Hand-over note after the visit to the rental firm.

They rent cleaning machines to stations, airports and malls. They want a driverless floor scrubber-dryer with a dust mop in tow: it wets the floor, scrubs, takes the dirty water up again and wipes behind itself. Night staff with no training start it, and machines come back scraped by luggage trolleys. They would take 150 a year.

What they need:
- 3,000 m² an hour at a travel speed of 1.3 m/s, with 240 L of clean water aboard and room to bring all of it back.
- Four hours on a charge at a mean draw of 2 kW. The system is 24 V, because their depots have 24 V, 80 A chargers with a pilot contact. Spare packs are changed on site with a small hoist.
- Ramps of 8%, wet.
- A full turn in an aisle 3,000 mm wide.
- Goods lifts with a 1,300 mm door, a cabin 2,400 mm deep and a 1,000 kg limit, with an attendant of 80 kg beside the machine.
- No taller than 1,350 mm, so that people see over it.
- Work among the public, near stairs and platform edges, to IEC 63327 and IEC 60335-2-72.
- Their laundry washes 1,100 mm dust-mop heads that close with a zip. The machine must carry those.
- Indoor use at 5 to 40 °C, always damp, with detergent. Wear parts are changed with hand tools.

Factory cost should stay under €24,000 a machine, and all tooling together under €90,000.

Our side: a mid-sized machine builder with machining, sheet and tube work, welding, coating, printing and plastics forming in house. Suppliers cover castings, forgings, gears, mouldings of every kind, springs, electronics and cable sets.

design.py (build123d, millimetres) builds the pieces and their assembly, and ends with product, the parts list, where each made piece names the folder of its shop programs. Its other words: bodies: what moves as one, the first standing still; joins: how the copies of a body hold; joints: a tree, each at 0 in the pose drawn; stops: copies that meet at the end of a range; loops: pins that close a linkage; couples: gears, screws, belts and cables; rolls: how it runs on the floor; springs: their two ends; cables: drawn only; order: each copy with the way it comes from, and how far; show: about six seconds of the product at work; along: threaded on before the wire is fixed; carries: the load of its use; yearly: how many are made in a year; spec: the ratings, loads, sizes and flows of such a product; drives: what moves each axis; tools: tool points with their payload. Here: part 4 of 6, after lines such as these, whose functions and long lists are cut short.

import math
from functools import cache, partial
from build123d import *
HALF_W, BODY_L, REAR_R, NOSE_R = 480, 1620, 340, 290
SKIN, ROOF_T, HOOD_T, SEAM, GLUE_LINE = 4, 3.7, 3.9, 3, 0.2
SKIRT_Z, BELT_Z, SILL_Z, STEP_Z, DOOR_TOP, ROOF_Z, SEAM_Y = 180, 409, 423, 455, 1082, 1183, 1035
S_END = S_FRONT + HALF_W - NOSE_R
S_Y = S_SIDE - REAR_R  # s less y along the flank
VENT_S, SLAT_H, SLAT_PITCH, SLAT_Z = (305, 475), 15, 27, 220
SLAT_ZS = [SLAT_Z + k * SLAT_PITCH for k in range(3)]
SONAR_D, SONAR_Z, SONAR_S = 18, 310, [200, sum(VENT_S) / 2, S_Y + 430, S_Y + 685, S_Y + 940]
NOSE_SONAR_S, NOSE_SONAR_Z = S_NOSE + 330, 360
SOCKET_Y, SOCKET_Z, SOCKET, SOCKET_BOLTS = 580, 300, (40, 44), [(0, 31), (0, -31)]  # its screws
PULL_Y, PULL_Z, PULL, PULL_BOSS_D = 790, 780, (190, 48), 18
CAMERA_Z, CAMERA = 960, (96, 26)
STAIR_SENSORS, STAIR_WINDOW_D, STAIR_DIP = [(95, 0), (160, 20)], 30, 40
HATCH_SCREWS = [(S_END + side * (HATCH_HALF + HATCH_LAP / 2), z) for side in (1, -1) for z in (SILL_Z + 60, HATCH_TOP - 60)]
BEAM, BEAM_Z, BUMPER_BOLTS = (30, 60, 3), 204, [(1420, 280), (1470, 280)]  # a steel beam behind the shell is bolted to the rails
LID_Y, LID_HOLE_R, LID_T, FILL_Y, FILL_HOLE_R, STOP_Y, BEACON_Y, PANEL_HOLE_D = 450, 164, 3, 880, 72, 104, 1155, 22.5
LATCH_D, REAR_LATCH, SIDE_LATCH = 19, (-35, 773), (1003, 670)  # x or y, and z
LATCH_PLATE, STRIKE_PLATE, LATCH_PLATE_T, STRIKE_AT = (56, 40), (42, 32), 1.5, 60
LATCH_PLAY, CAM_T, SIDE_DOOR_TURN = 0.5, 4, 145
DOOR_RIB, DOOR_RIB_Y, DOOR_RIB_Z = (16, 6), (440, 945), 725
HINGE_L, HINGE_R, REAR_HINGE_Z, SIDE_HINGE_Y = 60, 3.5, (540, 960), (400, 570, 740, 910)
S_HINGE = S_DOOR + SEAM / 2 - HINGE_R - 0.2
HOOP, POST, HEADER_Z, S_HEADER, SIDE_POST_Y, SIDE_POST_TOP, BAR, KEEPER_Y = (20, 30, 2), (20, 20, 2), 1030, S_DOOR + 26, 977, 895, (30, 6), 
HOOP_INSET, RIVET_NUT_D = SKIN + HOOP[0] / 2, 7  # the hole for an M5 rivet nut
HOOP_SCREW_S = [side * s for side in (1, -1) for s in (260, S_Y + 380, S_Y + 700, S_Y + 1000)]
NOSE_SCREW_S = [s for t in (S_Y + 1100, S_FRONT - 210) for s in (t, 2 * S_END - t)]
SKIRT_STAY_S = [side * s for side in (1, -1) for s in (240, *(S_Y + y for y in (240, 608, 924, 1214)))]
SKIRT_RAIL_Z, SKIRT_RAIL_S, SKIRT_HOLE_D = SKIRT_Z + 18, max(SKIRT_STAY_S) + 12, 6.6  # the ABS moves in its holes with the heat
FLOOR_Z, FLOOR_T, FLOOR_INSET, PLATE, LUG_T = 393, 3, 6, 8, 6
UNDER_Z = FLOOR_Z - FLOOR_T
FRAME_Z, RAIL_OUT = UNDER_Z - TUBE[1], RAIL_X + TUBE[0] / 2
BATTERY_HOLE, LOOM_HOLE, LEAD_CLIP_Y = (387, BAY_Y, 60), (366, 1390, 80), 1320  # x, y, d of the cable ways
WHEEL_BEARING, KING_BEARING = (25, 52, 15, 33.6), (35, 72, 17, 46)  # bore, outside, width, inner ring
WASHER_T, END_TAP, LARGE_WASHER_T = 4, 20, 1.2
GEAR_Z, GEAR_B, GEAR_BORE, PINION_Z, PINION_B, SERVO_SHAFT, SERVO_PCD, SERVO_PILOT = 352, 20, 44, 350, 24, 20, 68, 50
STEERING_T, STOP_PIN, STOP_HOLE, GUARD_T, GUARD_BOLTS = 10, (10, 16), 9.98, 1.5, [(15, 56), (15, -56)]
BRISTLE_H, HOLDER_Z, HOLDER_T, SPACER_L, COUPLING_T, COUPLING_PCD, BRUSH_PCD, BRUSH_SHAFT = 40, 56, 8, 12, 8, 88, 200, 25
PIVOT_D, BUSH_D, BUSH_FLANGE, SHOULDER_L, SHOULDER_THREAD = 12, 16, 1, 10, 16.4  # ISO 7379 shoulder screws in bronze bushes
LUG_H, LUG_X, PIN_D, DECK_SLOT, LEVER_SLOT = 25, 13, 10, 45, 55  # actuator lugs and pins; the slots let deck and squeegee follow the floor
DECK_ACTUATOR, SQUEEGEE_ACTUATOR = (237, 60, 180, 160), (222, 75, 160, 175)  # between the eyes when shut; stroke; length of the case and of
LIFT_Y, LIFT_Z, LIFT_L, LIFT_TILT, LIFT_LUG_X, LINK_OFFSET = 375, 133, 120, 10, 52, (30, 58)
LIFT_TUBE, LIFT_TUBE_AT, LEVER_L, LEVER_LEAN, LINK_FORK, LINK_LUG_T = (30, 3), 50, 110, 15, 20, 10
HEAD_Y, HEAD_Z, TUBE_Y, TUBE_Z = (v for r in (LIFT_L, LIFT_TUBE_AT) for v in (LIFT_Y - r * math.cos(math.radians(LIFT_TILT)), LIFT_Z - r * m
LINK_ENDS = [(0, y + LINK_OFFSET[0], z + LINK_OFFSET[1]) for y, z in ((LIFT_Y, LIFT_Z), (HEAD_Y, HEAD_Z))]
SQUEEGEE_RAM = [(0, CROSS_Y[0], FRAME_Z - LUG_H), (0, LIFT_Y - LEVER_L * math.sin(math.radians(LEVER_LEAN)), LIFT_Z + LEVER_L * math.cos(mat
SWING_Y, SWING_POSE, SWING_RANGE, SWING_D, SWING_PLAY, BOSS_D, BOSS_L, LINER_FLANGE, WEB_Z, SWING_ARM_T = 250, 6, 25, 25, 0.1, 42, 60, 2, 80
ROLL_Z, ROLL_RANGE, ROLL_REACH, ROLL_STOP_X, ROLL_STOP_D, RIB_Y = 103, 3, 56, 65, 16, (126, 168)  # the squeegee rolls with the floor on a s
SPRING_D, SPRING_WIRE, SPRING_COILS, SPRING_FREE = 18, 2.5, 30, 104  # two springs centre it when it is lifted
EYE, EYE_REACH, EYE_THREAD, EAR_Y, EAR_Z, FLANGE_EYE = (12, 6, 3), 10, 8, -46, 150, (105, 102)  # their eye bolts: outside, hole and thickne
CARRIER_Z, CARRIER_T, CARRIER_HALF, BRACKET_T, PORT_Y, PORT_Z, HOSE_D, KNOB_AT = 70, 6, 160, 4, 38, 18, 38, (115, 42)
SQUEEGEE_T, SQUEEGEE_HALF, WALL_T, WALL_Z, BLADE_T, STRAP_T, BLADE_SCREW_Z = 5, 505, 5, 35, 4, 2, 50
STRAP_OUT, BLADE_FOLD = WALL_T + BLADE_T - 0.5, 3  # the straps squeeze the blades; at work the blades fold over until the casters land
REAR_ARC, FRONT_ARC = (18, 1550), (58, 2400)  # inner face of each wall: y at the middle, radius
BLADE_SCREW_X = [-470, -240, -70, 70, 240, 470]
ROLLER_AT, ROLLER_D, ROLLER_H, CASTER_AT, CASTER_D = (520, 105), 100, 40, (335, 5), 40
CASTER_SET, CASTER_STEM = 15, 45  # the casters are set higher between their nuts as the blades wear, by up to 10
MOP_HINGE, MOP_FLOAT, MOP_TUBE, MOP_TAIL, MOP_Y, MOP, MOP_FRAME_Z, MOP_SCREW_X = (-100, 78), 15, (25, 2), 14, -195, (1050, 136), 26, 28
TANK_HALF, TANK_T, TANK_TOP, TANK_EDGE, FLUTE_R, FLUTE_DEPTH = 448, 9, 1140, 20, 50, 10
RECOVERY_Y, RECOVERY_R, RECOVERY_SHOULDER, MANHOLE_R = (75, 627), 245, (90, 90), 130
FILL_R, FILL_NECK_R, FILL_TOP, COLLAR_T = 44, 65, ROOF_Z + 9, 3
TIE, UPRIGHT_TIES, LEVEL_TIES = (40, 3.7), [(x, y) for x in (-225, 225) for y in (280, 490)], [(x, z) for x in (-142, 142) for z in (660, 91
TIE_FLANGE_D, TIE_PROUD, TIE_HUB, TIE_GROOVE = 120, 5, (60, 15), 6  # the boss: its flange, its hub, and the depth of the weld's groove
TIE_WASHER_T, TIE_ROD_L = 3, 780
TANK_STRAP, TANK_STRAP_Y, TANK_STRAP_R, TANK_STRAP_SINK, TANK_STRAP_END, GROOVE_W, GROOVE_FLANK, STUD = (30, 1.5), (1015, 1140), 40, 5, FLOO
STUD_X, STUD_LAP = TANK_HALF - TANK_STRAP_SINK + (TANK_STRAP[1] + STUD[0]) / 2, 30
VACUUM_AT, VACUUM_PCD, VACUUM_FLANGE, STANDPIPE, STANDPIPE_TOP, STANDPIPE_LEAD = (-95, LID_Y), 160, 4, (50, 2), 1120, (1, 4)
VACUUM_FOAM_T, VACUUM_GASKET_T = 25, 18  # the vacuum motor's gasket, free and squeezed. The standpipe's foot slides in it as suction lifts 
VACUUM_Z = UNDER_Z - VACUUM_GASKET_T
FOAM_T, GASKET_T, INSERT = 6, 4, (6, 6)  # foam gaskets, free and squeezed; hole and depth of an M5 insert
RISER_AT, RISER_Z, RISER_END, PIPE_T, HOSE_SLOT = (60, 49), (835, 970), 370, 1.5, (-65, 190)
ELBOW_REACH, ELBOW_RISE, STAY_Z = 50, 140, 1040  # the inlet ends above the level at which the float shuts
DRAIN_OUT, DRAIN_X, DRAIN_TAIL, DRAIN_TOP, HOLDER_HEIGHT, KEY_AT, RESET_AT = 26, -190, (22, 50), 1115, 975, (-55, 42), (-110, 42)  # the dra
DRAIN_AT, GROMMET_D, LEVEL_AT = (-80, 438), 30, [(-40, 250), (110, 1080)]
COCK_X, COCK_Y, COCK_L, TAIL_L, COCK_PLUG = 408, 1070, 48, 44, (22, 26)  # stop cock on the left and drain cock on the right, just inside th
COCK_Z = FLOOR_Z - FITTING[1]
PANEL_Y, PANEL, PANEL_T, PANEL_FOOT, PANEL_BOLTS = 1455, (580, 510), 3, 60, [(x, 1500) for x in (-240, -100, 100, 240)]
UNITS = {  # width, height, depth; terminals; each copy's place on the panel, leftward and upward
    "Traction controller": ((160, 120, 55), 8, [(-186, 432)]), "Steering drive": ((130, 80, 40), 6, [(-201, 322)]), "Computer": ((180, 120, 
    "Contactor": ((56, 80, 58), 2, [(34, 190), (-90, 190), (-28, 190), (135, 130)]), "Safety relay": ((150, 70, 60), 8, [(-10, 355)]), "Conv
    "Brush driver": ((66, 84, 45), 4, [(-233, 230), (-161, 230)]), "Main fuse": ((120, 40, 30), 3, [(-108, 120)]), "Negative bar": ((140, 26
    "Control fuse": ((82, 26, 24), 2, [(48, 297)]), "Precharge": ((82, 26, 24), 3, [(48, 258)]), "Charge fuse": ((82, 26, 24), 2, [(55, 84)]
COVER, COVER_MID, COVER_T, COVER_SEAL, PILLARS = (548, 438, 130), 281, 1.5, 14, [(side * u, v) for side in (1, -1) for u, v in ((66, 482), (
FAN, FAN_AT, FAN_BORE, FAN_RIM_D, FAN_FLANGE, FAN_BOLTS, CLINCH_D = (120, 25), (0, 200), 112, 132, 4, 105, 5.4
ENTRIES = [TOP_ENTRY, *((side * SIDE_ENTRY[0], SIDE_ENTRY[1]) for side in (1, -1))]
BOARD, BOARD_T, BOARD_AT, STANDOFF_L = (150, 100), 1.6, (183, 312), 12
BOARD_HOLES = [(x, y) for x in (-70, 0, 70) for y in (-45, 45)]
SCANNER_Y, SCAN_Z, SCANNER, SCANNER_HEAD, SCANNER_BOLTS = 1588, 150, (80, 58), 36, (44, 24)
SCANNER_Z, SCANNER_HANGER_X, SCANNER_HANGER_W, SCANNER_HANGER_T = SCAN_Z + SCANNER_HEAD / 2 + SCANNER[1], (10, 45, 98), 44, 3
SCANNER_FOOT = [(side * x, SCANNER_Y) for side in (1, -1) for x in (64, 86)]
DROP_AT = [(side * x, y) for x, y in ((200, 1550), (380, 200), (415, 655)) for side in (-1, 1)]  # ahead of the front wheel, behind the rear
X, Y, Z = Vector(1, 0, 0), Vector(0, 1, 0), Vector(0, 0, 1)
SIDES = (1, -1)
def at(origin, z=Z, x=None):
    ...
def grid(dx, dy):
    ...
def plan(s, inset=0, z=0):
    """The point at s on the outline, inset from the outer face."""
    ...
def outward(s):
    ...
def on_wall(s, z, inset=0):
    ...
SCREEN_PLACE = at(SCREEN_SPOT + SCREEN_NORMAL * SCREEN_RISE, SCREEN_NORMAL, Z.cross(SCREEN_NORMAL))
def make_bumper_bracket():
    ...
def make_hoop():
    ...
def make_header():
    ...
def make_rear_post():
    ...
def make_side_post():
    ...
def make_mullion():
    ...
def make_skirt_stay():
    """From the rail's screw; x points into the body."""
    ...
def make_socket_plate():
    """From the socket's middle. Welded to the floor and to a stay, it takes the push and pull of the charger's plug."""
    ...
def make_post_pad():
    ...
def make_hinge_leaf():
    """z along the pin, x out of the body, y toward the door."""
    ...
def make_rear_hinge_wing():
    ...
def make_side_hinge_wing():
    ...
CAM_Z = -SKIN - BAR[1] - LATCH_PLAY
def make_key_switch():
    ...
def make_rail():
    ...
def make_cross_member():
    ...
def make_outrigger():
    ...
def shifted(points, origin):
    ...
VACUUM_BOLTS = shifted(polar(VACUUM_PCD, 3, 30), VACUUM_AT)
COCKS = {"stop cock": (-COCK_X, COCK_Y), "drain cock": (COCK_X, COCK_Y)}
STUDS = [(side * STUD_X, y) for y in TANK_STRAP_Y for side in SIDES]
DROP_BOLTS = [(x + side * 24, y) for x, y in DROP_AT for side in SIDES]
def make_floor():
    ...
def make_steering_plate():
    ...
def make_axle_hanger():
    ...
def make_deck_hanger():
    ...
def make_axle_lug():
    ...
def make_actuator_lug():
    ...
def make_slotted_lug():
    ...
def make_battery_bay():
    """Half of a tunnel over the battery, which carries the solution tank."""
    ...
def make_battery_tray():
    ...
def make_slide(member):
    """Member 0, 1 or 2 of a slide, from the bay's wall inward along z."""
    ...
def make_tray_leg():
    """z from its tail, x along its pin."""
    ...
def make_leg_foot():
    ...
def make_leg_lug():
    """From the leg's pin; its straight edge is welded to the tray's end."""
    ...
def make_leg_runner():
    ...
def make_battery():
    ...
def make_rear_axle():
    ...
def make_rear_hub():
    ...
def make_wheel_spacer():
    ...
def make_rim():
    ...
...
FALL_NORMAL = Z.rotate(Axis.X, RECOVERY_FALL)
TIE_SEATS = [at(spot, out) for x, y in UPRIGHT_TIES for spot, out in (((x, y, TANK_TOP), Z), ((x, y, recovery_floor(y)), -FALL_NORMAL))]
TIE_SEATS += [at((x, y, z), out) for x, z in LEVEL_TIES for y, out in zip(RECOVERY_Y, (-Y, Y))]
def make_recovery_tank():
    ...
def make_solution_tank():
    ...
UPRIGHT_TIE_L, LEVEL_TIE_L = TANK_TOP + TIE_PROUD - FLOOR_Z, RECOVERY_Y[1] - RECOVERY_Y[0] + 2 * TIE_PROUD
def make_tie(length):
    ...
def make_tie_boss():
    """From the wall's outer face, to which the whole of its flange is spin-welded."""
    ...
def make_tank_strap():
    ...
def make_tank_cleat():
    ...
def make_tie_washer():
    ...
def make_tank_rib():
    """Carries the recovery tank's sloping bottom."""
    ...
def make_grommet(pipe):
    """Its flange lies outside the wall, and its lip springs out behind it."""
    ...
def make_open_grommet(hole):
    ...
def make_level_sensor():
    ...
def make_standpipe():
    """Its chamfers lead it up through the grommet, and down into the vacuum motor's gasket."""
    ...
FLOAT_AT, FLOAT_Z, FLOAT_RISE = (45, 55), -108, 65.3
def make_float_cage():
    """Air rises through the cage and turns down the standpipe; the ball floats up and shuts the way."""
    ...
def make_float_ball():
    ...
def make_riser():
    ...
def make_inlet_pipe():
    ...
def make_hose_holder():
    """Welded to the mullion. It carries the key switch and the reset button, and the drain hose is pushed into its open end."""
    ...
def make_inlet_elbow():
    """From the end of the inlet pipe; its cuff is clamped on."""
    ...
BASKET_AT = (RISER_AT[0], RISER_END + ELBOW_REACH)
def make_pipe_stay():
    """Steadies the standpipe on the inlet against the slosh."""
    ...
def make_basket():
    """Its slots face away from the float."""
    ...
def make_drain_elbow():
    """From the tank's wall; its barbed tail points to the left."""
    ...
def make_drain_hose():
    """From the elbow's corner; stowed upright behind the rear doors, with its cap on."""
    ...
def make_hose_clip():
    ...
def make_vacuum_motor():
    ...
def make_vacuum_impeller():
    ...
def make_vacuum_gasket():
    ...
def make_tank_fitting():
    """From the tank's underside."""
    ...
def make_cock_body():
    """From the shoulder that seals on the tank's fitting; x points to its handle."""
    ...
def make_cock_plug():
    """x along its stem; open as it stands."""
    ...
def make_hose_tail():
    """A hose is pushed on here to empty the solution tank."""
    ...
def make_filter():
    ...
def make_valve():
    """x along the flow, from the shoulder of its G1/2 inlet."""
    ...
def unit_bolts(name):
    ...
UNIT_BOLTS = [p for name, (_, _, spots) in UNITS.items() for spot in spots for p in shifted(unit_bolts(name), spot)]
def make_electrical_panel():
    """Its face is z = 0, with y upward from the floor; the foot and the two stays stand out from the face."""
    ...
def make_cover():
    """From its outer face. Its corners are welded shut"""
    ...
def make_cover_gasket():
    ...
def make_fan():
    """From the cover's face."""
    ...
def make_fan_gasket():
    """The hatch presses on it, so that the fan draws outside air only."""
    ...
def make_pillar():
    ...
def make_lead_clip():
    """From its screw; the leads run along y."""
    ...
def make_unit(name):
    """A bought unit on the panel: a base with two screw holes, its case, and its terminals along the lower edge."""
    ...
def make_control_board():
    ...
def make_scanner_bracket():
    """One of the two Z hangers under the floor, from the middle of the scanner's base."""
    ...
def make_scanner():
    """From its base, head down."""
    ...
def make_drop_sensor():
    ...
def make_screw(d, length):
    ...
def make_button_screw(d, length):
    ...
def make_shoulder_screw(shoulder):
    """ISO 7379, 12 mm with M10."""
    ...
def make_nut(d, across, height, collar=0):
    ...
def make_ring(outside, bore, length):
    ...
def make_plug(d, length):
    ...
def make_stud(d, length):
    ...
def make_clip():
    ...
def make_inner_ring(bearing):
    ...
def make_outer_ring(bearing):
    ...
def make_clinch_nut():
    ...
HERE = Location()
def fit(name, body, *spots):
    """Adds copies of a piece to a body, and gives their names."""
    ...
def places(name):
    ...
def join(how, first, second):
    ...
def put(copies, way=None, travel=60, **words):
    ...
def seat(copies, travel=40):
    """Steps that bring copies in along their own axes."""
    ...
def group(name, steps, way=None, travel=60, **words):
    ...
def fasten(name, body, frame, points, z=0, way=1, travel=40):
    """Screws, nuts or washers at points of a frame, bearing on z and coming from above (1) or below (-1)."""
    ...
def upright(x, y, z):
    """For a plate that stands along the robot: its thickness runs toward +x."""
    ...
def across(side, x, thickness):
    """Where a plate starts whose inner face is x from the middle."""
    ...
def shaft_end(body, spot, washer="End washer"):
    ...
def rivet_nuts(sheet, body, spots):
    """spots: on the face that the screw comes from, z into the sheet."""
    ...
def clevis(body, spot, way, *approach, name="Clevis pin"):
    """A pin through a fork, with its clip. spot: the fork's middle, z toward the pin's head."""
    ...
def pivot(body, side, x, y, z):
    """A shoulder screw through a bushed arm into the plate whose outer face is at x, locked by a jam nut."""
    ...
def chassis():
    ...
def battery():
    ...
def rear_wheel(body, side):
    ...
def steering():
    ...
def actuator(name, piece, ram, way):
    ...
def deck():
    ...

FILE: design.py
SWUNG = Pos(0, SWING_Y, 0) * Rot(0, 0, SWING_POSE) * Pos(0, -SWING_Y, 0)
SWUNG_X = SWUNG.x_axis.direction
CASTERS = {f"{hand} caster": (SWUNG * Pos(side * CASTER_AT[0], CASTER_AT[1], CASTER_D / 2 + BLADE_FOLD)).position for hand, side in zip(("right", "left"), SIDES)}
ROLLERS = {f"{hand} roller": (SWUNG * Pos(side * ROLLER_AT[0], ROLLER_AT[1], CARRIER_Z)).position for hand, side in zip(("right", "left"), SIDES)}
MOP_PIVOT, ROLL_PIN = SWUNG * Pos(0, *MOP_HINGE), SWUNG * at((0, ROLL_FACE, ROLL_Z), -Y, X)
EYE_SEATS = [(at((side * (HEAD_HALF - PLATE / 2), SWING_Y + EAR_Y, EAR_Z), -Y), SWUNG * at((side * (CARRIER_HALF - CARRIER_T), *FLANGE_EYE), X * -side)) for side in SIDES]
EYES = [[(spot * Pos(0, 0, EYE_REACH)).position for spot in pair] for pair in EYE_SEATS]
SPRING_ENDS = [(a + play, b - play) for a, b in EYES for play in [(b - a).normalized() * (EYE[1] - SPRING_WIRE - 0.4) / 2]]
SPRING_L = round(min((b - a).length for a, b in SPRING_ENDS), 1)


def liners(body, boss, pin):
    """The two bushes of a boss, from the foot of its pin."""
    pair = fit("Swing bush", body, pin * Pos(0, 0, SWING_ARM_T), pin * at((0, 0, SWING_ARM_T + BOSS_L + 2 * LINER_FLANGE), -Z))
    join("press", boss, pair)
    return put(pair[:1], -pin.z_axis.direction) + put(pair[1:], pin.z_axis.direction)


def squeegee_lift():
    swing_pin, back, to_boss = Pos(0, SWING_Y, SWING_ARM_Z), ROLL_PIN.z_axis.direction, Pos(0, 0, SWING_ARM_T + LINER_FLANGE)
    tube = fit("Lift tube", "lift arm", upright(-LIFT_ARM_X - PLATE, TUBE_Y, TUBE_Z))
    levers = fit("Lift lever", "lift arm", *(upright(across(side, LUG_X, LUG_T), *SQUEEGEE_RAM[1][1:]) for side in SIDES))
    arms = fit("Lift arm", "lift arm", *(at((across(side, LIFT_ARM_X, PLATE), LIFT_Y, LIFT_Z), X, Y.rotate(Axis.X, LIFT_TILT)) for side in SIDES))
    join("weld", tube, levers + arms)
    lift = put(tube)
    for lever, arm, side in zip(levers, arms, SIDES):
        bushes = fit("Pivot bush", "lift arm", *(at((side * (LIFT_ARM_X - BUSH_FLANGE), y, z), X * side) for y, z in ((LIFT_Y, LIFT_Z), (HEAD_Y, HEAD_Z))))
        join("press", [arm], bushes)
        lift += put([lever], X * side, 80) + put([arm], X * side) + put(bushes, X * -side, 25)
    head, boss, lug = fit("Swing head", "swing head", Pos(0, SWING_Y, 0)), fit("Swing boss", "swing head", swing_pin * to_boss), fit("Head lug", "swing head", upright(-LINK_LUG_T / 2, *LINK_ENDS[1][1:]))
    join("weld", head, boss + lug)
    join("weld", boss, lug)
    arm, plate, pins = fit("Swing arm", "swing arm", SWUNG * swing_pin), fit("Roll plate", "swing arm", ROLL_PIN), fit("Swing pin", "swing arm", swing_pin, ROLL_PIN)
    join("weld", arm, plate + pins[:1])
    join("weld", plate, pins[1:])
    carrier, sleeve = fit("Carrier", "squeegee", SWUNG * Pos(0, 0, CARRIER_Z)), fit("Swing boss", "squeegee", ROLL_PIN * to_boss)
    ribs = fit("Carrier rib", "squeegee", *(ROLL_PIN * Pos(0, 0, ROLL_FACE - y - CARRIER_T) for y in RIB_Y))
    stops = fit("Roll stop", "squeegee", *(ROLL_PIN * Pos(side * ROLL_STOP_X, 0) for side in SIDES))
    join("weld", ribs, carrier + sleeve + stops)
    steps = (put(head) + put(boss, Z) + put(lug, Z, 100) + liners("swing head", boss, swing_pin)
             + group("swing arm", put(arm) + put(plate, Z) + put(pins[1:], -back, 100) + put(pins[:1], -Z, 100), -Z, 120) + shaft_end("swing arm", swing_pin * Pos(0, 0, PIN_L))
             + group("carrier", put(carrier) + put(ribs, Z) + put(sleeve + stops, back, 90) + liners("squeegee", sleeve, ROLL_PIN), back, 120) + shaft_end("swing arm", ROLL_PIN * Pos(0, 0, PIN_L))
             + group("lift arm", lift, Y, 120) + [step for side in SIDES for step in pivot("swing head", side, HEAD_HALF, HEAD_Y, HEAD_Z)])
    link = fit("Pitch link", "pitch link", at(LINK_ENDS[1], Vector(LINK_ENDS[0]) - Vector(LINK_ENDS[1]), X))
    springs = []
    for seats, (a, b) in zip(EYE_SEATS, SPRING_ENDS):
        through = (b - a).cross(Z).normalized()
        for body, spot in zip(("swing head", "squeegee"), seats):
            out = spot.z_axis.direction
            steps += seat(fit("Spring eye", body, at(spot.position, out, through - out * through.dot(out))), 20)
        springs += fit("Centring spring", "swing head", at(a, b - a, through))
    return (actuator("squeegee", "Squeegee actuator", SQUEEGEE_RAM, -Z) + group("squeegee lift", steps + put(springs, Z), path=[[0, -40, -40], [0, 0, -250]])
            + [step for side in SIDES for step in pivot("frame", side, HEAD_HALF, LIFT_Y, LIFT_Z)] + put(link, path=[[0, 0, 22], [0, -200, 0], [0, -300, -40]])
            + [step for body, end in zip(("frame", "swing head"), LINK_ENDS) for step in clevis(body, at(end, X, Y), Z, X * 100, Y * -60, Z * -250, name="Link pin")]
            + clevis("lift arm", at(SQUEEGEE_RAM[1], -X, Y), Z, Y * -400))


def squeegee():
    top, port = fit("Squeegee top", "squeegee", SWUNG * Pos(0, 0, WALL_TOP)), fit("Suction port", "squeegee", SWUNG * Pos(0, PORT_Y, PORT_Z))
    walls = fit("Rear wall", "squeegee", SWUNG) + fit("Front wall", "squeegee", SWUNG)
    nuts = fit("Weld nut", "squeegee", *(SWUNG * at((side * KNOB_AT[0], KNOB_AT[1], WALL_TOP), -Z) for side in SIDES))
    join("weld", top, walls + port + nuts)  # TIG; the walls in stitches from the middle outward
    steps = put(top) + put(nuts, -Z) + put(walls, -Z) + put(port, Z)
    for name, arc in (("Rear", REAR_ARC), ("Front", FRONT_ARC)):
        steps += put(fit(f"{name} blade", "squeegee", SWUNG), -Z, 80) + put(fit(f"{name} strap", "squeegee", SWUNG), -Z, 80)
        steps += seat(fit("Blade screw", "squeegee", *(SWUNG * at(*arc_point(arc, x, STRAP_OUT + STRAP_T, BLADE_SCREW_Z)) for x in BLADE_SCREW_X)))
    for body, p in CASTERS.items():
        caster = put(fit("Caster fork", "squeegee", at((p.X, p.Y, WALL_TOP - CASTER_SET), Z, SWUNG_X)) + fit("Caster wheel", body, at(p, SWUNG_X))) + put(fit("Jam nut", "squeegee", at((p.X, p.Y, WALL_TOP), -Z, Y)), Z)
        steps += group(body, caster, -Z, 90) + seat(fit("Lock nut", "squeegee", Pos(p.X, p.Y, CARRIER_Z)))
    for body, p in ROLLERS.items():
        steps += put(fit("End roller", body, Pos(p + Z * 0.2)), Z) + seat(fit("Roller screw", "squeegee", Pos(p + Z * ROLLER_H)), 70) + seat(fit("Lock nut", "squeegee", at((p.X, p.Y, WALL_TOP), -Z, Y)), 70)
    bracket = fit("Mop bracket", "squeegee", SWUNG * Pos(0, 0, CARRIER_Z + CARRIER_T))
    tube = fit("Mop tube", "squeegee", SWUNG * at((0, 0, MOP_HINGE[1]), -Y, X))
    join("weld", bracket, tube)
    back, mop = -SWUNG.y_axis.direction, SWUNG * Pos(0, MOP_Y, 0)
    frame, head = fit("Mop frame", "mop", mop * Pos(0, 0, MOP_FRAME_Z)), [copy for name in ("Mop sleeve", "Mop fringe", "Mop zip") for copy in fit(name, "mop", mop)]
    mop_steps = (put(frame) + rivet_nuts(frame, "mop", [mop * at((side * MOP_SCREW_X, 0, MOP_FRAME_Z + 3), -Z) for side in SIDES]) + put(head, along=frame[0]) + put(fit("Mop swivel", "mop", MOP_PIVOT), Z)
                 + fasten("Mop screw", "mop", mop, [(side * MOP_SCREW_X, 0) for side in SIDES], MOP_FRAME_Z + 10))
    return (group("squeegee", steps, back, 300) + group("mop bracket", put(bracket) + put(tube, back), Z, 70)
            + fasten("Knob", "squeegee", SWUNG, [(side * KNOB_AT[0], KNOB_AT[1]) for side in SIDES], CARRIER_Z + CARRIER_T + BRACKET_T)
            + group("mop", mop_steps, back, 150) + clevis("mop", MOP_PIVOT * at((0, 0, 0), X, Y), Z))


def tank(name, level, grommets, fittings, pipes=()):
    vessel = fit(name, "frame", HERE)
    seal, sensor = fit("Small grommet", "frame", Pos(*level, TANK_TOP)), fit("Level sensor", "frame", Pos(*level, TANK_TOP + 2.5))
    join("press", vessel, seal + grommets)
    join("press", seal, sensor)
    return group(name.lower(), [*put(vessel), *fittings, *seat(seal + grommets), *seat(sensor), *pipes], Z, 400)


def recovery_tank(grommets, standpipe):
    upright_ties = fit("Upright tie", "frame", *(Pos(x, y, FLOOR_Z) for x, y in UPRIGHT_TIES))
    level_ties = fit("Level tie", "frame", *(at((x, RECOVERY_Y[0] - TIE_PROUD, z), Y) for x, z in LEVEL_TIES))
    bosses = fit("Tie boss", "frame", *TIE_SEATS)
    join("weld", ["Recovery tank-1"], bosses)  # spin-welded
    for k, tie in enumerate(upright_ties + level_ties):
        join("weld", [tie], bosses[2 * k:2 * k + 2])  # hot gas and rod fill the groove
    top = TANK_TOP + TIE_PROUD + TIE_WASHER_T
    return (tank("Recovery tank", LEVEL_AT[0], grommets, seat(bosses) + put(upright_ties, Z, 760) + put(level_ties, Y, 570), put(standpipe, -Z, 760))
            + fasten("Tie washer", "frame", HERE, UPRIGHT_TIES, top - TIE_WASHER_T)
            + fasten("Tie rod", "frame", HERE, UPRIGHT_TIES, top + 11, travel=TIE_ROD_L) + fasten("Bracket nut", "frame", HERE, UPRIGHT_TIES, top) + fasten("Bracket nut", "frame", HERE, UPRIGHT_TIES, UNDER_Z, -1))


COCK_FRAMES = {body: Pos(x, y, COCK_Z) * Rot(0, 0, 180 * (x < 0)) for body, (x, y) in COCKS.items()}


def solution_tank():
    fittings = fit("Tank fitting", "frame", *(Pos(x, y, FLOOR_Z) for x, y in COCKS.values()))
    join("weld", ["Solution tank-1"], fittings)  # spin-welded
    steps = tank("Solution tank", LEVEL_AT[1], [], put(fittings, -Z))
    for k, y in enumerate(TANK_STRAP_Y, 1):
        strap, studs = fit("Tank strap", "frame", Pos(0, y, 0)), fit("Strap stud", "frame", *(Pos(side * STUD_X, y, TANK_STRAP_END + STUD_LAP) for side in SIDES))
        join("weld", strap, studs)  # TIG, down both sides
        steps += group(f"tank strap {k}", put(strap) + put(studs, -Z), Z, 800)
    return steps + fasten("Strap washer", "frame", HERE, STUDS, UNDER_Z, -1) + fasten("Strap nut", "frame", HERE, STUDS, UNDER_Z - 1.6, -1)


def cocks():
    steps = []
    for (body, frame), turn in zip(COCK_FRAMES.items(), (0, 90)):  # the stop cock stands open and the drain cock shut
        steps += put(fit("Cock body", "frame", frame) + fit("Cock plug", body, frame * Pos(0, 0, -COCK_PLUG[1]) * Rot(turn, 0, 0)), -Z, 100)
    head, tail = (Pos(*spot, COCK_Z - COCK_L) * Rot(0, 0, 90) for spot in COCKS.values())
    return steps + put(fit("Filter", "frame", head) + fit("Hose tail", "frame", tail), -Z) + put(fit("Valve", "frame", head * Pos(42, 0, -28)), path=[[0, 14, 0], [0, 0, -100]])


def plumbing():
    vacuum = Pos(*VACUUM_AT, VACUUM_Z)
    seals = fit("Standpipe grommet", "frame", at((*VACUUM_AT, recovery_floor(VACUUM_AT[1])), -FALL_NORMAL)), fit("Riser grommet", "frame", at((RISER_AT[0], RECOVERY_Y[0], RISER_Z[1]), -Y))
    standpipe, cage = fit("Standpipe", "frame", vacuum), fit("Float cage", "frame", Pos(*VACUUM_AT, STANDPIPE_TOP))
    ball = fit("Float ball", "float", Pos(*VACUUM_AT, STANDPIPE_TOP) * Pos(*FLOAT_AT, FLOAT_Z))
    riser = fit("Riser", "frame", at((*RISER_AT, RISER_Z[0]), Z, Y))
    inlet = fit("Inlet pipe", "frame", at((RISER_AT[0], RISER_END, RISER_Z[1]), -Y, -Z))
    elbow, stay, basket = fit("Inlet elbow", "frame", Pos(RISER_AT[0], RISER_END, RISER_Z[1])), fit("Pipe stay", "frame", Pos(0, 0, STAY_Z)), fit("Basket", "frame", Pos(*BASKET_AT, STAY_Z + SKIN))
    corner = Pos(DRAIN_AT[0], RECOVERY_Y[0] - DRAIN_OUT, DRAIN_AT[1])
    spout, drain, clip = fit("Drain elbow", "frame", corner * Pos(0, DRAIN_OUT)), fit("Drain hose", "frame", corner), fit("Hose clip", "frame", corner * at((-DRAIN_TAIL[0] - 6, 0, 0), -X, Z))
    for first, second in ((standpipe, seals[0]), (inlet, seals[1]), (spout, drain)):
        join("press", first, second)
    for first, second in ((elbow, inlet + basket), (drain, clip)):
        join("clamp", first, second)
    join("glue", standpipe, cage + stay)
    join("weld", riser, inlet)
    join("weld", spout, ["Recovery tank-1"])  # spin-welded
    gasket = fit("Vacuum gasket", "frame", vacuum * Pos(0, 0, (VACUUM_GASKET_T - VACUUM_FOAM_T) / 2))
    blower = put(fit("Vacuum motor", "frame", vacuum) + fit("Vacuum impeller", "impeller", vacuum)) + fasten("Vacuum spacer", "frame", HERE, VACUUM_BOLTS, VACUUM_Z)
    return (recovery_tank(seals[0] + seals[1], standpipe) + put(gasket, path=[[0, 0, -30], [0, -200, 0], [0, 0, -350]])
            + group("vacuum motor", blower, path=[[-8, 0, -8], [0, -200, 0], [0, 0, -350]]) + fasten("Vacuum screw", "frame", HERE, VACUUM_BOLTS, VACUUM_Z - VACUUM_FLANGE, -1, 330)
            + put(spout, -Y) + group("drain hose", put(drain) + put(clip, X, 30), -X, 40)
            + group("riser", put(riser) + put(inlet, Y), -Y, 350)
            + put(elbow, path=[[0, 17, 0], [0, 0, 280]]) + put(stay, Z, 200) + put(basket, Z, 200) + put(cage + ball, Z, 300) + solution_tank())


PANEL_FACE = at((0, PANEL_Y, FLOOR_Z), Y, -X)


def electrics():
    panel = fit("Electrical panel", "frame", PANEL_FACE)
    board_bolts = shifted(BOARD_HOLES, BOARD_AT)
    standoffs = fit("Standoff", "frame", *(PANEL_FACE * Pos(x, y, -PANEL_T) for x, y in board_bolts))
    entries, gasket = fit("Loom grommet", "frame", *(PANEL_FACE * Pos(*spot) for spot in ENTRIES)), fit("Cover gasket", "frame", PANEL_FACE * Pos(0, COVER_MID))
    join("press", panel, standoffs + entries)  # a split rubber insert seals each entry round its cables; it is left out
    join("glue", panel, gasket)
    grommets = fit("Loom grommet", "frame", *(Pos(side * LOOM_HOLE[0], LOOM_HOLE[1], FLOOR_Z) for side in SIDES)) + fit("Battery grommet", "frame", Pos(*BATTERY_HOLE[:2], FLOOR_Z))
    join("press", ["Floor-1"], grommets)
    steps = (seat(grommets) + group("panel", put(panel) + put(standoffs, -Y) + rivet_nuts(panel, "frame", [PANEL_FACE * at((x, y, 0), -Z) for x, y in UNIT_BOLTS + PILLARS]) + seat(entries + gasket), Z, 300)
             + fasten("Small screw", "frame", HERE, PANEL_BOLTS, FLOOR_Z + PANEL_T))
    for name, (_, _, spots) in UNITS.items():
        steps += put(fit(name, "frame", *(PANEL_FACE * Pos(*spot) for spot in spots)), Y, 180) + fasten("Small screw", "frame", PANEL_FACE, [p for spot in spots for p in shifted(unit_bolts(name), spot)], 4, travel=70)
    steps += put(fit("Control board", "frame", PANEL_FACE * Pos(*BOARD_AT, STANDOFF_L - PANEL_T)), Y, 180) + fasten("Board screw", "frame", PANEL_FACE, board_bolts, STANDOFF_L - PANEL_T + BOARD_T)
    cover, inlet, fan_bolts = fit("Cover", "frame", PANEL_FACE * at((0, COVER_MID, COVER[2] + COVER_T), -Z, X)), PANEL_FACE * Pos(*FAN_AT, COVER[2] + COVER_T), grid(FAN_BOLTS, FAN_BOLTS)
    nuts, fan, seal = fit("Clinch nut", "frame", *(inlet * at((x, y, -COVER_T), -Z) for x, y in fan_bolts)), fit("Fan", "frame", inlet), fit("Fan gasket", "frame", inlet * Pos(0, 0, FAN[1]))
    join("press", cover, nuts)
    join("glue", fan, seal)
    steps += (fasten("Pillar", "frame", PANEL_FACE, PILLARS, travel=80) + group("cover", put(cover) + seat(nuts) + seat(fan) + fasten("Fan screw", "frame", inlet, fan_bolts, FAN_FLANGE) + seat(seal), Y, 180)
              + fasten("Cover screw", "frame", PANEL_FACE, PILLARS, COVER[2] + COVER_T))
    eye = Pos(0, SCANNER_Y, SCANNER_Z)
    scanner = put(fit("Scanner", "frame", eye)) + put(fit("Scanner bracket", "frame", eye, eye * Rot(Z=180)), Z) + fasten("Scanner screw", "frame", eye, grid(*SCANNER_BOLTS), SCANNER_HANGER_T)
    steps += group("scanner", scanner, Y, 150) + fasten("Small screw", "frame", HERE, SCANNER_FOOT, UNDER_Z - SCANNER_HANGER_T, -1, 200)
    return steps + seat(fit("Drop sensor", "frame", *(at((x, y, UNDER_Z), -Z, X) for x, y in DROP_AT)), 80) + fasten("Small screw", "frame", HERE, DROP_BOLTS, UNDER_Z - 4, -1)


def hinge_frame(origin, out, toward_door):
    return at(origin, out.cross(toward_door), out)


HINGES = {}
for hand, side in zip(("right", "left"), SIDES):
    HINGES[f"{hand} rear door"] = [hinge_frame(plan(side * S_HINGE, -1, z), outward(side * S_HINGE), outward(side * S_HINGE).cross(Z) * side) for z in REAR_HINGE_Z]
    HINGES[f"{hand} door"] = [hinge_frame((side * (HALF_W - SKIN + 1), y, SILL_Z + HINGE_R), X * side, Z) for y in SIDE_HINGE_Y]
LATCHES = {"left rear door": on_wall(*REAR_LATCH), "right door": on_wall(S_Y + SIDE_LATCH[0], SIDE_LATCH[1], SKIN), "left door": on_wall(-S_Y - SIDE_LATCH[0], SIDE_LATCH[1], SKIN) * Rot(0, 0, 180)}


def strike(door, body, panel):
    plate = fit("Strike plate", body, LATCHES[door] * Pos(STRIKE_AT, 0))
    join("glue", plate, panel)
    return seat(plate)


def latch(door):
    frame, body = LATCHES[door], f"{door} latch"
    plate = fit("Latch plate", door, frame)
    join("glue", plate, [f"{door.capitalize()}-1"])
    return (seat(plate) + put(fit("Latch body", door, frame) + fit("Latch handle", body, frame), frame.z_axis.direction) + fasten("Latch nut", door, frame, [(0, 0)], -SKIN, -1)
            + fasten("Latch cam", body, frame, [(0, 0)], CAM_Z, -1) + fasten("Large washer", body, frame, [(0, 0)], CAM_Z - CAM_T, -1) + fasten("Latch screw", body, frame, [(0, 0)], CAM_Z - CAM_T - LARGE_WASHER_T, -1))


def roof_fitting(name, y, thickness):
    return seat(fit(name, "frame", Pos(0, y, ROOF_Z - ROOF_T + thickness)), 70) + seat(fit("Panel nut", "frame", at((0, y, ROOF_Z - ROOF_T), -Z)))


def hoop_nuts(hoop_, screws):
    return rivet_nuts(hoop_, "frame", [Pos(plan(s, HOOP_INSET, FLOOR_Z)) for s in screws])


def skirt_rail():
    return put(fit("Skirt rail", "frame", HERE), path=[[0, 0, -36], [0, -1300, 0]]) + seat(fit("Rail screw", "frame", *(on_wall(s, SKIRT_RAIL_Z) for s in SKIRT_STAY_S)))

def body_shell():
    hoop_, header = fit("Hoop", "frame", HERE), fit("Header", "frame", HERE)
    feet = [HINGES[f"{hand} rear door"][0] * Pos(-1.65 - SKIN - POST[0] / 2, -HINGE_R - POST[1] / 2) for hand in ("right", "left")]
    rear_posts = fit("Rear post", "frame", *(at((f.position.X, f.position.Y, SILL_Z), Z, f.x_axis.direction) for f in feet))
    side_posts = fit("Side post", "frame", *(Pos(side * (HALF_W - 2 * SKIN - POST[0] / 2), SIDE_POST_Y, SILL_Z) for side in SIDES))
    pads = fit("Post pad", "frame", *(on_wall(side * (S_Y + SIDE_POST_Y), SIDE_POST_TOP - 25, 2 * SKIN) for side in SIDES))
    mullion, holder = fit("Mullion", "frame", Pos(0, SKIN + BAR[1] / 2, SILL_Z)), fit("Hose holder", "frame", Pos(0, 0, HOLDER_HEIGHT))
    join("weld", mullion, holder)
    join("weld", hoop_, rear_posts + side_posts + mullion)
    join("weld", header, rear_posts + mullion)
    steps, wings = put(hoop_) + put(rear_posts + side_posts + mullion, Z) + put(header, Z) + put(holder, Y), {}
    for door, frames in HINGES.items():
        rear = "rear" in door
        kind = "Rear" if rear else "Side"
        leaves, wings[door] = fit(f"{kind} hinge leaf", "frame", *frames), fit(f"{kind} hinge wing", door, *frames)
        join("weld", leaves, [rear_posts["left" in door]] if rear else hoop_)
        for leaf, wing in zip(leaves, wings[door]):
            steps += put([leaf, wing], frames[0].y_axis.direction)
    steps += hoop_nuts(hoop_, HOOP_SCREW_S) + fasten("Key switch", "frame", HERE, [KEY_AT], HOLDER_HEIGHT + BRACKET_T) + fasten("Reset button", "frame", HERE, [RESET_AT], HOLDER_HEIGHT + BRACKET_T)
    steps += fasten("Panel nut", "frame", HERE, [KEY_AT, RESET_AT], HOLDER_HEIGHT, -1)
    roof, skirts = fit("Roof", "frame", HERE), []
    for k, (hand, side) in enumerate(zip(("Right", "Left"), SIDES)):
        skirt, panel, out = fit(f"{hand} skirt", "frame", HERE), fit(f"{hand} panel", "frame", HERE), Vector(side, -1, 0)
        slats = fit("Slat", "frame", *(Pos(0, 0, z) if side > 0 else Pos(0, 0, z + SLAT_H) * Rot(0, 180, 0) for z in SLAT_ZS))
        light = fit(f"{hand} wave light", "frame", HERE)
        join("glue", skirt, hoop_ + slats)  # polyurethane on steel, solvent cement on ABS
        join("glue", panel, hoop_ + roof + light + [rear_posts[k], pads[k]])
        join("glue", [pads[k]], [side_posts[k]])
        steps += seat([pads[k]]) + put(skirt, out, 300) + put(panel, out, 300) + put(slats, out) + put(light, out, 100)
        skirts += skirt
    belt, pull = fit("Belt light", "frame", HERE), fit("Door pull", "left door", on_wall(-S_Y - PULL_Y, PULL_Z, SKIN))
    join("glue", belt, skirts)
    join("glue", pull, ["Left door-1"])
    collar = fit("Filler collar", "frame", Pos(0, FILL_Y, ROOF_Z - ROOF_T - COLLAR_T))
    join("glue", roof, collar)
    steps += put(roof, Z, 300) + put(collar, -Z) + roof_fitting("Stop button", STOP_Y, ROOF_T) + put(belt, -Y, 1100)
    for door, frames in HINGES.items():
        leaf = fit(door.capitalize(), door, HERE)
        join("glue", leaf, wings[door])
        steps += put(leaf, -Y if "rear" in door else frames[0].x_axis.direction, 200)
    for hand, side in zip(("right", "left"), SIDES):
        rib = fit("Door rib", f"{hand} door", Pos(side * (HALF_W - 2 * SKIN - DOOR_RIB[0] / 2), sum(DOOR_RIB_Y) / 2, DOOR_RIB_Z))
        join("glue", rib, [f"{hand.capitalize()} door-1"])
        steps += put(rib, X * -side)
    steps += seat(pull) + strike("left rear door", "right rear door", ["Right rear door-1"]) + [step for door in LATCHES for step in latch(door)]
    sonars = [fit("Sonar", "frame", *(on_wall(side * s, SONAR_Z) for s in SONAR_S)) for side in SIDES]
    socket = on_wall(-S_Y - SOCKET_Y, SOCKET_Z)
    socket_steps = seat(fit("Charge socket", "frame", socket)) + fasten("Skirt screw", "frame", socket, SOCKET_BOLTS, 4) + seat(fit("Socket cap", "frame", socket))
    join("press", ["Socket cap-1"], ["Charge socket-1"])
    join("snap", skirts[:1], sonars[0])
    join("snap", skirts[1:], sonars[1])
    gasket, lid, cap = fit("Lid gasket", "frame", Pos(0, LID_Y, ROOF_Z + GASKET_T - FOAM_T)), fit("Lid", "frame", Pos(0, LID_Y, ROOF_Z)), fit("Fill cap", "frame", Pos(0, FILL_Y, FILL_TOP))
    bar = fit("Lid bar", "frame", Pos(0, LID_Y, ROOF_Z))
    join("glue", lid, gasket + bar)
    join("rests", gasket, ["Recovery tank-1"])  # drawn as the vacuum squeezes it
    join("press", cap, ["Solution tank-1"])
    return (group("body", steps, Z, 1100) + fasten("Small screw", "frame", HERE, [tuple(plan(s, HOOP_INSET))[:2] for s in HOOP_SCREW_S], UNDER_Z, -1, 240) + seat(sonars[0] + sonars[1]) + socket_steps
            + group("lid", put(lid) + put(gasket, -Z) + put(bar, Z), Z) + put(cap, Z))


def nose():
    hoop_, skirt, panel, hood, frame, belt, wave = (fit(name, "frame", HERE) for name in ("Nose hoop", "Nose skirt", "Nose panel", "Hood", "Hatch frame", "Nose belt light", "Nose wave light"))
    keepers = fit("Keeper", "frame", *(at((side * (HALF_W - 2 * SKIN - BAR[1] / 2), KEEPER_Y, SILL_Z), Z, Y) for side in SIDES))
    arches = fit("Arch panel", "frame", HERE, Pos(3 * SKIN - 2 * HALF_W, 0, 0))
    bezel, screen = fit("Screen bezel", "frame", SCREEN_PLACE), fit("Screen", "frame", SCREEN_PLACE)
    eyes = fit("Camera", "frame", on_wall(S_END, CAMERA_Z)) + fit("Stair sensor", "frame", *(on_wall(S_END + side * ds, CAMERA_Z) * Rot(0, 0, side * roll) for ds, roll in STAIR_SENSORS for side in SIDES))
    sonars = fit("Sonar", "frame", *(on_wall(side * NOSE_SONAR_S, NOSE_SONAR_Z) for side in SIDES))
    inserts = fit("Hatch insert", "frame", *(on_wall(s, z, SKIN) for s, z in HATCH_SCREWS))
    join("weld", hoop_, keepers)
    join("snap", skirt, sonars)
    join("press", frame, inserts)
    for first, second in ((hoop_, skirt + panel), (panel, arches + hood + frame + eyes + wave), (skirt, belt), (bezel, hood + screen), (keepers[:1], arches[:1]), (keepers[1:], arches[1:])):
        join("glue", first, second)
    steps = (put(hoop_) + put(keepers, Z) + hoop_nuts(hoop_, NOSE_SCREW_S) + put(arches, Z, 400) + put(skirt, Y, 600) + put(panel, Y, 600) + put(frame, -Y) + seat(inserts) + put(eyes, -Y) + put(hood, Z, 300)
             + seat(bezel) + seat(screen) + roof_fitting("Beacon", BEACON_Y, HOOD_T) + put(belt + wave, Y, 600) + seat(sonars)
             + [step for door, arch_panel in zip(("right door", "left door"), arches) for step in strike(door, "frame", [arch_panel])])
    return (group("nose", steps, Y, 700) + fasten("Small screw", "frame", HERE, [tuple(plan(s, HOOP_INSET))[:2] for s in NOSE_SCREW_S], UNDER_Z, -1, 240)
            + put(fit("Hatch", "frame", HERE), Y) + seat(fit("Cover screw", "frame", *(on_wall(s, z) for s, z in HATCH_SCREWS))))


def bumper():
    beam, shell, edge = (fit(name, "frame", HERE) for name in ("Bumper beam", "Bumper", "Safety edge"))
    arms = fit("Bumper arm", "frame", *(upright(across(side, RAIL_OUT + PLATE, PLATE), 0, 0) for side in SIDES))
    strips = fit("Right bumper strip", "frame", HERE), fit("Left bumper strip", "frame", HERE)
    join("weld", beam, arms)
    join("glue", shell, beam + edge + strips[0] + strips[1])  # a polyurethane bead fills the wedge that the draft leaves
    steps = group("bumper", put(beam) + put(arms, -Y) + put(shell, Y, 450) + put(edge, Y, 200) + put(strips[0], X) + put(strips[1], -X), Y, 450)
    for name, x, way in (("Bumper screw", RAIL_OUT + 2 * PLATE, 1), ("Lock nut", RAIL_OUT, -1)):
        steps += seat(fit(name, "frame", *(at((side * x, y, z), X * side * way, Y) for side in SIDES for y, z in BUMPER_BOLTS)), 35)
    return steps


ORDER = chassis() + battery() + steering() + plumbing() + squeegee_lift() + deck() + cocks() + rear_wheel("right wheel", 1) + rear_wheel("left wheel", -1) + squeegee() + electrics() + body_shell() + nose() + skirt_rail() + bumper()

if __name__ == "__main__":
    assembly = Compound(children=[
        *[spot * make_rail() for spot in places("Rail")],  # Rail
        *[spot * make_cross_member() for spot in places("Cross member")],  # Cross member
        *[spot * make_outrigger() for spot in places("Outrigger")],  # Outrigger
        *[spot * make_steering_plate() for spot in places("Steering plate")],  # Steering plate
        *[spot * make_deck_hanger() for spot in places("Deck hanger")],  # Deck hanger
        *[spot * make_axle_hanger() for spot in places("Axle hanger")],  # Axle hanger
        *[spot * make_rear_axle() for spot in places("Rear axle")],  # Rear axle
        *[spot * make_axle_lug() for spot in places("Axle lug")],  # Axle lug
        *[spot * make_link_lug() for spot in places("Link lug")],  # Link lug
        *[spot * make_actuator_lug() for spot in places("Actuator lug")],  # Actuator lug
        *[spot * make_floor() for spot in places("Floor")],  # Floor
        *[spot * make_tank_rib() for spot in places("Tank rib")],  # Tank rib
        *[spot * make_bumper_bracket() for spot in places("Bumper bracket")],  # Bumper bracket
        *[spot * make_battery_bay() for spot in places("Battery bay")],  # Battery bay
        *[spot * make_leg_runner() for spot in places("Leg runner")],  # Leg runner
        *[spot * make_tank_cleat() for spot in places("Tank cleat")],  # Tank cleat
        *[spot * make_skirt_stay() for spot in places("Skirt stay")],  # Skirt stay
        *[spot * make_socket_plate() for spot in places("Socket plate")],  # Socket plate
        *[spot * make_plug(*STOP_PIN) for spot in places("Stop pin")],  # Stop pin
        *[spot * make_ring(RIVET_NUT_D, 5, 12) for spot in places("Rivet nut")],  # Rivet nut
        *[spot * make_steering_housing() for spot in places("Steering housing")],  # Steering housing
        *[spot * make_inner_ring(KING_BEARING) for spot in places("Kingpin bearing inner ring")],  # Kingpin bearing inner ring
        *[spot * make_outer_ring(KING_BEARING) for spot in places("Kingpin bearing outer ring")],  # Kingpin bearing outer ring
        *[spot * make_kingpin_spacer() for spot in places("Kingpin spacer")],  # Kingpin spacer
        *[spot * make_steering_servo() for spot in places("Steering servo")],  # Steering servo
        *[spot * make_servo_shaft() for spot in places("Servo shaft")],  # Servo shaft
        *[spot * make_key(SERVO_SHAFT, 20) for spot in places("Servo key")],  # Servo key
        *[spot * make_steering_gear() for spot in places("Steering gear")],  # Steering gear
        *[spot * make_traction_motor() for spot in places("Traction motor")],  # Traction motor
        *[spot * make_traction_brake() for spot in places("Traction brake")],  # Traction brake
        *[spot * make_brake_lever() for spot in places("Brake lever")],  # Brake lever
        *[spot * make_traction_encoder() for spot in places("Traction encoder")],  # Traction encoder
        *[spot * make_traction_hub() for spot in places("Traction hub")],  # Traction hub
        *[spot * make_fork() for spot in places("Fork")],  # Fork
        *[spot * make_kingpin() for spot in places("Kingpin")],  # Kingpin
        *[spot * make_screw(8, 40) for spot in places("Gear screw")],  # Gear screw
        *[spot * make_screw(8, 25) for spot in places("Drive screw")],  # Drive screw
        *[spot * make_rim() for spot in places("Rim")],  # Rim
        *[spot * make_wheel_disc() for spot in places("Wheel disc")],  # Wheel disc
        *[spot * make_tyre() for spot in places("Tyre")],  # Tyre
        *[spot * make_screw(8, 20) for spot in places("Wheel screw")],  # Wheel screw
        *[spot * make_screw(10, 25) for spot in places("Housing screw")],  # Housing screw
        *[spot * make_screw(6, 20) for spot in places("Servo screw")],  # Servo screw
        *[spot * make_pinion() for spot in places("Pinion")],  # Pinion
        *[spot * make_end_washer() for spot in places("End washer")],  # End washer
        *[spot * make_screw(8, 20) for spot in places("End screw")],  # End screw
        *[spot * make_kingpin_washer() for spot in places("Kingpin washer")],  # Kingpin washer
        *[spot * make_pinion_guard() for spot in places("Pinion guard")],  # Pinion guard
        *[spot * make_button_screw(5, 10) for spot in places("Guard screw")],  # Guard screw
        *[spot * make_lead_clip() for spot in places("Lead clip")],  # Lead clip
        *[spot * make_plug(12, 3) for spot in places("Encoder magnet")],  # Encoder magnet
        *[spot * make_steering_encoder() for spot in places("Steering encoder")],  # Steering encoder
        *[spot * make_screw(4, 12) for spot in places("Encoder screw")],  # Encoder screw
        *[spot * make_grommet(STANDPIPE[0]) for spot in places("Standpipe grommet")],  # Standpipe grommet
        *[spot * make_grommet(HOSE_D) for spot in places("Riser grommet")],  # Riser grommet
        *[spot * make_grommet(20) for spot in places("Small grommet")],  # Small grommet
        *[spot * make_standpipe() for spot in places("Standpipe")],  # Standpipe
        *[spot * make_float_cage() for spot in places("Float cage")],  # Float cage
        *[spot * make_float_ball() for spot in places("Float ball")],  # Float ball
        *[spot * make_riser() for spot in places("Riser")],  # Riser
        *[spot * make_inlet_pipe() for spot in places("Inlet pipe")],  # Inlet pipe
        *[spot * make_inlet_elbow() for spot in places("Inlet elbow")],  # Inlet elbow
        *[spot * make_pipe_stay() for spot in places("Pipe stay")],  # Pipe stay
        *[spot * make_basket() for spot in places("Basket")],  # Basket
        *[spot * make_drain_elbow() for spot in places("Drain elbow")],  # Drain elbow
        *[spot * make_drain_hose() for spot in places("Drain hose")],  # Drain hose
        *[spot * make_hose_clip() for spot in places("Hose clip")],  # Hose clip
        *[spot * make_vacuum_motor() for spot in places("Vacuum motor")],  # Vacuum motor
        *[spot * make_vacuum_impeller() for spot in places("Vacuum impeller")],  # Vacuum impeller
        *[spot * make_vacuum_gasket() for spot in places("Vacuum gasket")],  # Vacuum gasket
        *[spot * make_ring(10, 5.3, VACUUM_GASKET_T) for spot in places("Vacuum spacer")],  # Vacuum spacer
        *[spot * make_recovery_tank() for spot in places("Recovery tank")],  # Recovery tank
        *[spot * make_tie(UPRIGHT_TIE_L) for spot in places("Upright tie")],  # Upright tie
        *[spot * make_tie(LEVEL_TIE_L) for spot in places("Level tie")],  # Level tie
        *[spot * make_tie_boss() for spot in places("Tie boss")],  # Tie boss
        *[spot * make_tie_washer() for spot in places("Tie washer")],  # Tie washer
        *[spot * make_stud(8, TIE_ROD_L) for spot in places("Tie rod")],  # Tie rod
        *[spot * make_level_sensor() for spot in places("Level sensor")],  # Level sensor
        *[spot * make_screw(5, 35) for spot in places("Vacuum screw")],  # Vacuum screw
        *[spot * make_screw(5, 16) for spot in places("Small screw")],  # Small screw
        *[spot * make_solution_tank() for spot in places("Solution tank")],  # Solution tank
        *[spot * make_tank_fitting() for spot in places("Tank fitting")],  # Tank fitting
        *[spot * make_tank_strap() for spot in places("Tank strap")],  # Tank strap
        *[spot * make_stud(*STUD) for spot in places("Strap stud")],  # Strap stud
        *[spot * make_ring(12, 6.4, 1.6) for spot in places("Strap washer")],  # Strap washer
        *[spot * make_nut(6, 10, 5.2, 1.8) for spot in places("Strap nut")],  # Strap nut
        *[spot * make_cock_body() for spot in places("Cock body")],  # Cock body
        *[spot * make_cock_plug() for spot in places("Cock plug")],  # Cock plug
        *[spot * make_hose_tail() for spot in places("Hose tail")],  # Hose tail
        *[spot * make_filter() for spot in places("Filter")],  # Filter
        *[spot * make_valve() for spot in places("Valve")],  # Valve
        *[spot * make_lift_arm() for spot in places("Lift arm")],  # Lift arm
        *[spot * make_swing_boss() for spot in places("Swing boss")],  # Swing boss
        *[spot * make_lift_lever() for spot in places("Lift lever")],  # Lift lever
        *[spot * make_pivot_bush() for spot in places("Pivot bush")],  # Pivot bush
        *[spot * make_swing_bush() for spot in places("Swing bush")],  # Swing bush
        *[spot * make_carrier() for spot in places("Carrier")],  # Carrier
        *[spot * make_swing_pin() for spot in places("Swing pin")],  # Swing pin
        *[spot * make_lift_tube() for spot in places("Lift tube")],  # Lift tube
        *[spot * make_swing_head() for spot in places("Swing head")],  # Swing head
        *[spot * make_head_lug() for spot in places("Head lug")],  # Head lug
        *[spot * make_swing_arm() for spot in places("Swing arm")],  # Swing arm
        *[spot * make_roll_plate() for spot in places("Roll plate")],  # Roll plate
        *[spot * make_carrier_rib() for spot in places("Carrier rib")],  # Carrier rib
        *[spot * make_roll_stop() for spot in places("Roll stop")],  # Roll stop
        *[spot * make_pitch_link() for spot in places("Pitch link")],  # Pitch link
        *[spot * make_clevis_pin(LINK_GRIP) for spot in places("Link pin")],  # Link pin
        *[spot * make_spring_eye() for spot in places("Spring eye")],  # Spring eye
        *[spot * make_ring(SPRING_D, SPRING_D - 2 * SPRING_WIRE, SPRING_L) for spot in places("Centring spring")],  # Centring spring
        *[spot * make_actuator_case(DECK_ACTUATOR) for spot in places("Actuator case")],  # Actuator case
        *[spot * make_actuator_rod(DECK_ACTUATOR) for spot in places("Actuator rod")],  # Actuator rod
        *[spot * make_actuator_case(SQUEEGEE_ACTUATOR) for spot in places("Squeegee actuator case")],  # Squeegee actuator case
        *[spot * make_actuator_rod(SQUEEGEE_ACTUATOR) for spot in places("Squeegee actuator rod")],  # Squeegee actuator rod
        *[spot * make_clevis_pin(CLEVIS_GRIP) for spot in places("Clevis pin")],  # Clevis pin
        *[spot * make_clip() for spot in places("Pin clip")],  # Pin clip
        *[spot * make_shoulder_screw(SHOULDER_L) for spot in places("Pivot screw")],  # Pivot screw
        *[spot * make_nut(10, 16, 5) for spot in places("Jam nut")],  # Jam nut
        *[spot * make_deck_plate() for spot in places("Deck plate")],  # Deck plate
        *[spot * make_deck_band() for spot in places("Deck band")],  # Deck band
        *[spot * make_deck_lug() for spot in places("Deck lug")],  # Deck lug
        *[spot * make_slotted_lug() for spot in places("Slotted lug")],  # Slotted lug
        *[spot * make_splash_skirt() for spot in places("Splash skirt")],  # Splash skirt
        *[spot * make_button_screw(5, 16) for spot in places("Skirt screw")],  # Skirt screw
        *[spot * make_ring(15, 5.3, LARGE_WASHER_T) for spot in places("Large washer")],  # Large washer
        *[spot * make_nut(5, 8, 4.7, 1.5) for spot in places("Skirt nut")],  # Skirt nut
        *[spot * make_nozzle() for spot in places("Nozzle")],  # Nozzle
        *[spot * make_motor_bracket() for spot in places("Motor bracket")],  # Motor bracket
        *[spot * make_brush_motor() for spot in places("Brush motor")],  # Brush motor
        *[spot * make_brush_shaft() for spot in places("Brush shaft")],  # Brush shaft
        *[spot * make_screw(6, 16) for spot in places("Gearbox screw")],  # Gearbox screw
        *[spot * make_key(BRUSH_SHAFT, 32) for spot in places("Brush key")],  # Brush key
        *[spot * make_brush_holder() for spot in places("Brush holder")],  # Brush holder
        *[spot * make_plug(20, HOLDER_T) for spot in places("Brush magnet")],  # Brush magnet
        *[spot * make_brush() for spot in places("Brush")],  # Brush
        *[spot * make_brush_ring() for spot in places("Brush ring")],  # Brush ring
        *[spot * make_coupling_spacer() for spot in places("Coupling spacer")],  # Coupling spacer
        *[spot * make_coupling_disc() for spot in places("Coupling disc")],  # Coupling disc
        *[spot * make_thrust_ring() for spot in places("Thrust ring")],  # Thrust ring
        *[spot * make_ring(16, 8.4, 1.6) for spot in places("Coupling washer")],  # Coupling washer
        *[spot * make_screw(8, 30) for spot in places("Coupling screw")],  # Coupling screw
        *[spot * make_brush_hub() for spot in places("Brush hub")],  # Brush hub
        *[spot * make_screw(8, 20) for spot in places("Bracket screw")],  # Bracket screw
        *[spot * make_nut(8, 13, 6.8, 2.4) for spot in places("Bracket nut")],  # Bracket nut
        *[spot * make_deck_arm() for spot in places("Deck arm")],  # Deck arm
        *[spot * make_rear_hub() for spot in places("Rear hub")],  # Rear hub
        *[spot * make_inner_ring(WHEEL_BEARING) for spot in places("Wheel bearing inner ring")],  # Wheel bearing inner ring
        *[spot * make_outer_ring(WHEEL_BEARING) for spot in places("Wheel bearing outer ring")],  # Wheel bearing outer ring
        *[spot * make_wheel_spacer() for spot in places("Wheel spacer")],  # Wheel spacer
        *[spot * make_squeegee_top() for spot in places("Squeegee top")],  # Squeegee top
        *[spot * make_suction_port() for spot in places("Suction port")],  # Suction port
        *[spot * make_rear_wall() for spot in places("Rear wall")],  # Rear wall
        *[spot * make_front_wall() for spot in places("Front wall")],  # Front wall
        *[spot * make_nut(8, 14, 6.5) for spot in places("Weld nut")],  # Weld nut
        *[spot * make_rear_blade() for spot in places("Rear blade")],  # Rear blade
        *[spot * make_rear_strap() for spot in places("Rear strap")],  # Rear strap
        *[spot * make_button_screw(5, 12) for spot in places("Blade screw")],  # Blade screw
        *[spot * make_front_blade() for spot in places("Front blade")],  # Front blade
        *[spot * make_front_strap() for spot in places("Front strap")],  # Front strap
        *[spot * make_caster_fork() for spot in places("Caster fork")],  # Caster fork
        *[spot * make_caster_wheel() for spot in places("Caster wheel")],  # Caster wheel
        *[spot * make_nut(10, 16, 8.4, 3) for spot in places("Lock nut")],  # Lock nut
        *[spot * make_end_roller() for spot in places("End roller")],  # End roller
        *[spot * make_shoulder_screw(ROLLER_H) for spot in places("Roller screw")],  # Roller screw
        *[spot * make_mop_bracket() for spot in places("Mop bracket")],  # Mop bracket
        *[spot * make_mop_tube() for spot in places("Mop tube")],  # Mop tube
        *[spot * make_mop_frame() for spot in places("Mop frame")],  # Mop frame
        *[spot * make_mop_sleeve() for spot in places("Mop sleeve")],  # Mop sleeve
        *[spot * make_mop_fringe() for spot in places("Mop fringe")],  # Mop fringe
        *[spot * make_mop_zip() for spot in places("Mop zip")],  # Mop zip
        *[spot * make_mop_swivel() for spot in places("Mop swivel")],  # Mop swivel
        *[spot * make_button_screw(5, 16) for spot in places("Mop screw")],  # Mop screw
        *[spot * make_knob() for spot in places("Knob")],  # Knob
        *[spot * make_electrical_panel() for spot in places("Electrical panel")],  # Electrical panel
        *[spot * make_ring(4.2, 3, STANDOFF_L) for spot in places("Standoff")],  # Standoff
        *[spot * make_open_grommet(LOOM_HOLE[2]) for spot in places("Loom grommet")],  # Loom grommet
        *[spot * make_open_grommet(BATTERY_HOLE[2]) for spot in places("Battery grommet")],  # Battery grommet
        *[spot * make_unit("Traction controller") for spot in places("Traction controller")],  # Traction controller
        *[spot * make_unit("Steering drive") for spot in places("Steering drive")],  # Steering drive
        *[spot * make_unit("Computer") for spot in places("Computer")],  # Computer
        *[spot * make_unit("Contactor") for spot in places("Contactor")],  # Contactor
        *[spot * make_unit("Safety relay") for spot in places("Safety relay")],  # Safety relay
        *[spot * make_unit("Converter") for spot in places("Converter")],  # Converter
        *[spot * make_unit("Main fuse") for spot in places("Main fuse")],  # Main fuse
        *[spot * make_unit("Negative bar") for spot in places("Negative bar")],  # Negative bar
        *[spot * make_unit("Fuse block") for spot in places("Fuse block")],  # Fuse block
        *[spot * make_unit("Control fuse") for spot in places("Control fuse")],  # Control fuse
        *[spot * make_unit("Brush driver") for spot in places("Brush driver")],  # Brush driver
        *[spot * make_unit("Precharge") for spot in places("Precharge")],  # Precharge
        *[spot * make_unit("Charge fuse") for spot in places("Charge fuse")],  # Charge fuse
        *[spot * make_cover_gasket() for spot in places("Cover gasket")],  # Cover gasket
        *[spot * make_pillar() for spot in places("Pillar")],  # Pillar
        *[spot * make_cover() for spot in places("Cover")],  # Cover
        *[spot * make_button_screw(5, 10) for spot in places("Cover screw")],  # Cover screw
        *[spot * make_clinch_nut() for spot in places("Clinch nut")],  # Clinch nut
        *[spot * make_fan() for spot in places("Fan")],  # Fan
        *[spot * make_screw(4, 8) for spot in places("Fan screw")],  # Fan screw
        *[spot * make_fan_gasket() for spot in places("Fan gasket")],  # Fan gasket
        *[spot * make_control_board() for spot in places("Control board")],  # Control board
        *[spot * make_screw(3, 6) for spot in places("Board screw")],  # Board screw
        *[spot * make_scanner_bracket() for spot in places("Scanner bracket")],  # Scanner bracket
        *[spot * make_scanner() for spot in places("Scanner")],  # Scanner
        *[spot * make_screw(4, 10) for spot in places("Scanner screw")],  # Scanner screw
        *[spot * make_drop_sensor() for spot in places("Drop sensor")],  # Drop sensor
        *[spot * make_battery_tray() for spot in places("Battery tray")],  # Battery tray
        *[spot * make_leg_lug() for spot in places("Leg lug")],  # Leg lug
        *[spot * make_tray_leg() for spot in places("Tray leg")],  # Tray leg
        *[spot * make_leg_foot() for spot in places("Leg foot")],  # Leg foot
        *[spot * make_battery() for spot in places("Battery")],  # Battery
        *[spot * make_slide(0) for spot in places("Slide outer")],  # Slide outer
        *[spot * make_slide(1) for spot in places("Slide middle")],  # Slide middle
        *[spot * make_slide(2) for spot in places("Slide inner")],  # Slide inner
        *[spot * make_button_screw(6, 8) for spot in places("Slide screw")],  # Slide screw
        *[spot * make_hoop() for spot in places("Hoop")],  # Hoop
        *[spot * make_header() for spot in places("Header")],  # Header
        *[spot * make_rear_post() for spot in places("Rear post")],  # Rear post
        *[spot * make_side_post() for spot in places("Side post")],  # Side post
        *[spot * make_post_pad() for spot in places("Post pad")],  # Post pad
        *[spot * make_mullion() for spot in places("Mullion")],  # Mullion
        *[spot * make_hose_holder() for spot in places("Hose holder")],  # Hose holder
        *[spot * make_hinge_leaf() for spot in places("Rear hinge leaf")],  # Rear hinge leaf
        *[spot * make_rear_hinge_wing() for spot in places("Rear hinge wing")],  # Rear hinge wing
        *[spot * make_hinge_leaf() for spot in places("Side hinge leaf")],  # Side hinge leaf
        *[spot * make_side_hinge_wing() for spot in places("Side hinge wing")],  # Side hinge wing
        *[spot * make_key_switch() for spot in places("Key switch")],  # Key switch
